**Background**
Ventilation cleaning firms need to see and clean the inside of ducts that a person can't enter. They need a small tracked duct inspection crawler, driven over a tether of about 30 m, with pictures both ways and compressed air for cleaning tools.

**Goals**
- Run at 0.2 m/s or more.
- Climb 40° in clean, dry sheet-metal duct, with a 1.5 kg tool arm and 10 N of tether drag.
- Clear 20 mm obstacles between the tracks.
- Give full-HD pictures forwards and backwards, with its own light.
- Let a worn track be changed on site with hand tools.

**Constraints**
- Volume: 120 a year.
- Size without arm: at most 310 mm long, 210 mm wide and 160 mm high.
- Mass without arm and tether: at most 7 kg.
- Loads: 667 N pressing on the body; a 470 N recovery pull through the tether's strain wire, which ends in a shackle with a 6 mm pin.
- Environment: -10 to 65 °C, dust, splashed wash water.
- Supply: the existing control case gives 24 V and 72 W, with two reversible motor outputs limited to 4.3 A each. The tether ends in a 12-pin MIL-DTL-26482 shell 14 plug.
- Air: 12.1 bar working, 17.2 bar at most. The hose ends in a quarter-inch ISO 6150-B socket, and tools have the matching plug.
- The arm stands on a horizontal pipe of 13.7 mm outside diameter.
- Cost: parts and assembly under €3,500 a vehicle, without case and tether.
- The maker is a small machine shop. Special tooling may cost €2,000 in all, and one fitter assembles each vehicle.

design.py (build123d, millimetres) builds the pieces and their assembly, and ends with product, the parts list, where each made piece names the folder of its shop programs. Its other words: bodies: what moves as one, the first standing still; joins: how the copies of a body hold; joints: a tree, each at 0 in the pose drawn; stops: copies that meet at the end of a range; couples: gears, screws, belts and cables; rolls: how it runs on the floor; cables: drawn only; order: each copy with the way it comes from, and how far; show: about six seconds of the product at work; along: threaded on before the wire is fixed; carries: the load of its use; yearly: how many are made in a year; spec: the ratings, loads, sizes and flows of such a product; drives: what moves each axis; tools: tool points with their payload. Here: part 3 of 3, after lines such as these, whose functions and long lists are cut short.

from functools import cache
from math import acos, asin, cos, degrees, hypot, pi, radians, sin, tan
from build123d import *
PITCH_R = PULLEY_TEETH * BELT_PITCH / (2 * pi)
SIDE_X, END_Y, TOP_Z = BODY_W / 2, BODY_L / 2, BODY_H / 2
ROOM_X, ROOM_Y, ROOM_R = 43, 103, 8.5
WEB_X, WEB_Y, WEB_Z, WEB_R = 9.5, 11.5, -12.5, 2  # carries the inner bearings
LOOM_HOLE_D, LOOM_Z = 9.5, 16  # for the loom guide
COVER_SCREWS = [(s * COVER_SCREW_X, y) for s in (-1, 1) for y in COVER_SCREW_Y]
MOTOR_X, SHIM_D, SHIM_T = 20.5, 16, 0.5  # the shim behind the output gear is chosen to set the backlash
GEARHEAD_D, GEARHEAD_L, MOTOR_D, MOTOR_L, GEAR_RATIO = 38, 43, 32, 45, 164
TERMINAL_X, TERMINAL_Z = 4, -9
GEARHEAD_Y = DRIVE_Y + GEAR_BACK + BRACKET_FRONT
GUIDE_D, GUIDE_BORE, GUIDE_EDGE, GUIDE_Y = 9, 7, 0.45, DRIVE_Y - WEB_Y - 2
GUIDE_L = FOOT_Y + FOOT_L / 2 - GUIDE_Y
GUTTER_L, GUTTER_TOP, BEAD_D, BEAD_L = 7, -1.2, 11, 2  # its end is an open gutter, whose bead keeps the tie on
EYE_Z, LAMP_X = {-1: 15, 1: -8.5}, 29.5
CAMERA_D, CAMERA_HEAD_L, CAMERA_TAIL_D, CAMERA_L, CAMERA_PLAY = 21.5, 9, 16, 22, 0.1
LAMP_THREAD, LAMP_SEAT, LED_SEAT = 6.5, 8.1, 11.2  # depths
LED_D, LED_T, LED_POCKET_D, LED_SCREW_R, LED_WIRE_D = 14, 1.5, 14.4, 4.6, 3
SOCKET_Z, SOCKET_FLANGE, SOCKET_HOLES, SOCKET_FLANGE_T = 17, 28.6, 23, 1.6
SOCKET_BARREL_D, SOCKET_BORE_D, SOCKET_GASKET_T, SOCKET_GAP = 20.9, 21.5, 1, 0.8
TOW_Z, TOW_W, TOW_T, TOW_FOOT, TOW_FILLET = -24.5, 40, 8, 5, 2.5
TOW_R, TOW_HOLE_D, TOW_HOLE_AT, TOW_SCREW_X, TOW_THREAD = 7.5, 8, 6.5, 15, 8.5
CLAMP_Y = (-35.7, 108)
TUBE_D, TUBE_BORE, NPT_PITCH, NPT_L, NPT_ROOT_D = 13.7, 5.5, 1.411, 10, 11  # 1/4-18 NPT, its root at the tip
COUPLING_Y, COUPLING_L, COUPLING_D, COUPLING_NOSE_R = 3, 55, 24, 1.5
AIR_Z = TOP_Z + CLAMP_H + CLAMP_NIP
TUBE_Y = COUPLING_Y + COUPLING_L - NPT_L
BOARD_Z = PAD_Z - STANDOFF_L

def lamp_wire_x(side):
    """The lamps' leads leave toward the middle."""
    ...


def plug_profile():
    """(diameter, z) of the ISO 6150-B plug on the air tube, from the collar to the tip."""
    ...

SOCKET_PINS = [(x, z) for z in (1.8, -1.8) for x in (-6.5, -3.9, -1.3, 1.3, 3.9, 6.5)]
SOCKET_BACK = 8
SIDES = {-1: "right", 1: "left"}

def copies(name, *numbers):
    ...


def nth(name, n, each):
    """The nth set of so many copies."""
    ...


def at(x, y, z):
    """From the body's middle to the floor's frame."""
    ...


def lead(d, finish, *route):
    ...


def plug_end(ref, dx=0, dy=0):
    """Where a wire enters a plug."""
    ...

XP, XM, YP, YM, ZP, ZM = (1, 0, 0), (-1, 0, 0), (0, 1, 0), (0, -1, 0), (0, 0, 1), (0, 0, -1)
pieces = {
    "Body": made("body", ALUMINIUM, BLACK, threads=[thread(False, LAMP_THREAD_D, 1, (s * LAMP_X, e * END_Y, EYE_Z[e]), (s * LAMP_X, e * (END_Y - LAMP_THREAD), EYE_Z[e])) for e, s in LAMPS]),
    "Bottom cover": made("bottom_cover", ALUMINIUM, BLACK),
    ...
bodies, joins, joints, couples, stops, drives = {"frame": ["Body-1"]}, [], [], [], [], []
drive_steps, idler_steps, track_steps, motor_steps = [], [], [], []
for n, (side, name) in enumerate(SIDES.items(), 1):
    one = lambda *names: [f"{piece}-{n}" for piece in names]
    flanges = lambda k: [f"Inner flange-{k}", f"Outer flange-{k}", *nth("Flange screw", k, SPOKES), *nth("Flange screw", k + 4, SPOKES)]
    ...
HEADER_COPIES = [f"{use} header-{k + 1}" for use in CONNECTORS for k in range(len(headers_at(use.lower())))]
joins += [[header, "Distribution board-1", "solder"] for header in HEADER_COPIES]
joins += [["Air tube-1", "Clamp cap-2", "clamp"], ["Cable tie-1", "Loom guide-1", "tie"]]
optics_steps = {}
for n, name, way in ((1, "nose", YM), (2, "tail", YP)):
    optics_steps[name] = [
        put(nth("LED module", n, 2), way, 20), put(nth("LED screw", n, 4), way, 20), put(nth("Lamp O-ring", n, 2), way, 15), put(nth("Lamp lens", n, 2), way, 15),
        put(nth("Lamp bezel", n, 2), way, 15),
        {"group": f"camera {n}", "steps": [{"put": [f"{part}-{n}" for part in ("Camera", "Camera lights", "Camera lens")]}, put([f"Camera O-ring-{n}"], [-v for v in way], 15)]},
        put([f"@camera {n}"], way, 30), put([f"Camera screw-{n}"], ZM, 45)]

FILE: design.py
# The gears are greased and the pipe thread is sealed; flange, carrier, bracket, gearhead, keeper, guide, camera, eye, lock and cap screws take medium threadlocker.
# The receptacle comes with its wires, which hang down either side of the tail camera's bore, where the board's notch passes them.
# The tail lamps and camera go in after the board, and their leads come out under it: its edge would pinch them on its way up.
# The lamps' leads are threaded through their holes, and the nose leads through the guide, before their plugs go on.
# The nose leads are drawn back until no loop is left in the drive bay, and tied; their ends lie toward the tail while the motors go in.
# The belts are tensioned last, and the lock screws are then tightened to 2 N m; the rear cap's screws take 0.9 N m.
order = [
    {"put": ["Body-1"]},
    put(["Small bearing inner-1", "Small bearing outer-1"], XM, 60), put(["Small bearing inner-2", "Small bearing outer-2"], XP, 60),
    put(["Web circlip-1"], XM, 60), put(["Web circlip-2"], XP, 60), put(copies("Dowel", 1, 2), ZM, 70),
    *optics_steps["nose"],
    {"put": ["Loom guide-1"], "path": [[0, 2 * WEB_Y + 3, 0], [0, 0, -60]]}, put(copies("Guide screw", 1, 2), ZM, 70), {"put": ["Cable tie-1"], "in_place": "tied"},
    put(["Receptacle gasket-1"], YP, 10), put(["Tether receptacle-1"], YP, 15), put(nth("Receptacle screw", 1, 4), YP, 25),
    put(["Tether eye-1"], YP, 15), put(copies("Eye screw", 1, 2), YP, 25),
    {"group": "motors", "steps": [{"put": ["Motor bracket-1"]}, *motor_steps, put(["Bearing keeper-1"], ZM, 25), put(copies("Keeper screw", 1, 2), YM, 20)]},
    put(["@motors"], ZM, 65), put(copies("Bracket screw", 1, 2), ZM, 70),
    *drive_steps,
    put(nth("Standoff", 1, 4), ZM, 70),
    {"group": "board", "steps": [{"put": ["Distribution board-1"]}, put(HEADER_COPIES, ZM, 10)]}, put(["@board"], ZM, 45), put(nth("Board screw", 1, 4), ZM, 45),
    *optics_steps["tail"],
    put([header.replace("header", "plug") for header in HEADER_COPIES], ZM, 40),
    put(["Cover gasket-1"], ZM, 10), put(["Bottom cover-1"], ZM, 10), put(nth("Cover screw", 1, len(COVER_SCREWS)), ZM, 15),
    *idler_steps, *track_steps,
    put(copies("Clamp base", 1, 2), ZP, 50), put(nth("Base screw", 1, 4), ZP, 50),
    {"group": "air line", "steps": [{"put": ["Air tube-1"]}, put(["Air coupling-1", "Coupling ring-1"], YM, 15)]}, put(["@air line"], ZP, 45),
    put(copies("Clamp cap", 1, 2), ZP, 30), put(nth("Cap screw", 1, 4), ZP, 40),
]

# Supply: all rails come from the control case through the tether receptacle and plug J1; the case fuses them, and its key switch cuts them.
#   Right motor, 24 V from its H-bridge, 1.1 A rated, limited to 4.3 A: J1.6/12, across the board to J2, two 0.75 mm2 wires.
#   Left motor, the same: J1.1/7, to J3. Against a stall each bridge is to be set to drop out after 3 s above 2 A; a resettable fuse in each lead
#   (F2, F3: holds 1.85 A, trips at 3.7 A) backs it up.
#   Auxiliary 24 V, 0.52 A, fused at 1 A: J1.3/9. It feeds the 12 V converter and both lamp drivers; the board's standoffs lie on its ground.
#   Cameras, 12 V, 0.125 A each: J4 (nose) and J5 (tail), four-core leads; their video pairs leave by J1.2/8 and J1.5/11.
#   Lamps, two in series on each current source: nose 0.48 A on J6 and J7, tail 0.67 A on J8 and J9; 0 to 10 V on J1.4 and J1.10 lowers that current to nothing.
#   There are no brakes or encoders: the bridges short the motors at rest.
# Each lamp's pair of wires and each camera's four are drawn as one lead
MOTOR_END_Y = GEARHEAD_Y + GEARHEAD_L + MOTOR_L
GUIDE_STATIONS = (GUIDE_Y, GEARHEAD_Y, GUIDE_Y + GUIDE_L + GUTTER_L)
cables = []
for k, (x, z) in enumerate(SOCKET_PINS):
    end = plug_end("J1", (k % 6 - 2.5) * 3, -1.5 if z < 0 else 1.5)
    lane, (y, low) = x + (9.2 if x > 0 else -9.2), (98.5, -28.3) if z < 0 else (95.5, -26)
    cables.append(lead(1.6 if k % 6 in (0, 5) else 1.2, "red plastic" if z > 0 else "black plastic",
                       ((x, END_Y + SOCKET_GAP - SOCKET_BACK, SOCKET_Z + z), YM), ((x, ROOM_Y + 2, SOCKET_Z + z), YM), ((lane, y, BOARD_Z + 2), ZM),
                       ((lane, y, -18), ZM), (((lane + end[0]) / 2, (y + end[1]) / 2, low), (end[0] - lane, end[1] - y, 0)), (end, ZP)))
for side, motor, nose, tail in ((-1, "J2", "J6", "J8"), (1, "J3", "J7", "J9")):
    for way, colour in ((-1, "red plastic"), (1, "black plastic")):
        x, y, end = side * MOTOR_X + way * TERMINAL_X, MOTOR_END_Y + 2, plug_end(motor, way * 1.5)
        cables.append(lead(1.6, colour, ((x, y, TERMINAL_Z - 1.4), ZM), ((x, y, end[2]), ZM), (((x + end[0]) / 2, (y + end[1]) / 2, end[2] - 5.3), (end[0] - x, end[1] - y, 0)), (end, ZP)))
    x, end = lamp_wire_x(side), plug_end(nose)
    cables.append(lead(2, "white plastic", ((x, LED_SEAT - LED_T - END_Y, EYE_Z[-1]), YP), ((x, -ROOM_Y, EYE_Z[-1]), YP), ((side * 14, -93, EYE_Z[-1]), (-side, 0, 0)),
                       *[((side * 2.05, y, LOOM_Z - 1.3), YP) for y in GUIDE_STATIONS], ((side * 2.8, 41, LOOM_Z - 12), ZM),
                       ((side * 2.8, 41, -14), ZM), ((side * 7, 52, -26), (side, 2, 0)), ((end[0], end[1] - 10, -26), YP), ((end[0], end[1], -16), ZP), (end, ZP)))
    end = plug_end(tail)
    cables.append(lead(2, "white plastic", ((x, END_Y - LED_SEAT + LED_T, EYE_Z[1]), YM), ((x, ROOM_Y, EYE_Z[1]), YM), ((x, 97, -15), ZM),
                       (((x + end[0]) / 2, (97 + end[1]) / 2, -21.2), (end[0] - x, end[1] - 97, 0)), ((end[0], end[1], -15), ZP), (end, ZP)))
end = plug_end("J4")
cables.append(lead(2.5, "black rubber", ((0, CAMERA_L - END_Y, EYE_Z[-1]), YP), *[((0, y, LOOM_Z - 2.2), YP) for y in GUIDE_STATIONS],
                   ((0, 44.5, LOOM_Z - 15), ZM), ((0, 44.5, -10), ZM), ((0, 57, -22), YP), (end, ZP)))
end = plug_end("J5")
cables.append(lead(2.5, "black rubber", ((0, END_Y - CAMERA_L, EYE_Z[1]), YM), ((0, end[1] - 1, -16), ZM), ((end[0] / 2, end[1], -23.5), XP), ((end[0], end[1], -16), ZP), (end, ZP)))

def travel(to, seconds):
    turn = degrees(to / PITCH_R)
    return {"move": {"roll": to, "right drive": turn, "left drive": turn}, "seconds": seconds}


product = {
    "name": "Tracked duct inspection crawler",
    "yearly": 120,
    "pieces": pieces,
    "bodies": bodies,
    "joins": joins,
    "joints": joints,
    "stops": stops,
    "couples": couples,
    "drives": drives,
    "rolls": {"along": YM, "wheels": []},
    "tools": [{"on": "Clamp base-1", "at": at(0, CLAMP_Y[0], AIR_Z), "payload_kg": 1.5}],  # the whip arm, estimated
    "cables": cables,
    "order": order,
    "show": [{"light": True, "seconds": 0.4}, travel(400, 2), travel(250, 1), travel(500, 1.2), travel(0, 2.2)],
    "carries": [{"on": ["Body-1"], "newtons": 667}],
    "spec": {"size": [180, 270, 140], "grams": 5650, "volts": 24, "watts": 72,
             "loads": [*[{"joint": f"{name} drive", "newton_metres": 12} for name in SIDES.values()], {"in": "Air tube-1", "bar": 17.2},
                       {"on": "Tether eye-1", "newtons": 470, "way": YP, "at": at(0, END_Y + TOW_HOLE_AT + TOW_HOLE_D / 2, TOW_Z)}],  # hauled back against both drives
             "flows": [{"of": "air", "bar": 12.1, "in": at(0, TUBE_Y + plug_profile()[-1][1] - 1, AIR_Z), "out": at(0, COUPLING_Y + 1, AIR_Z), "bore": TUBE_BORE}]},
}
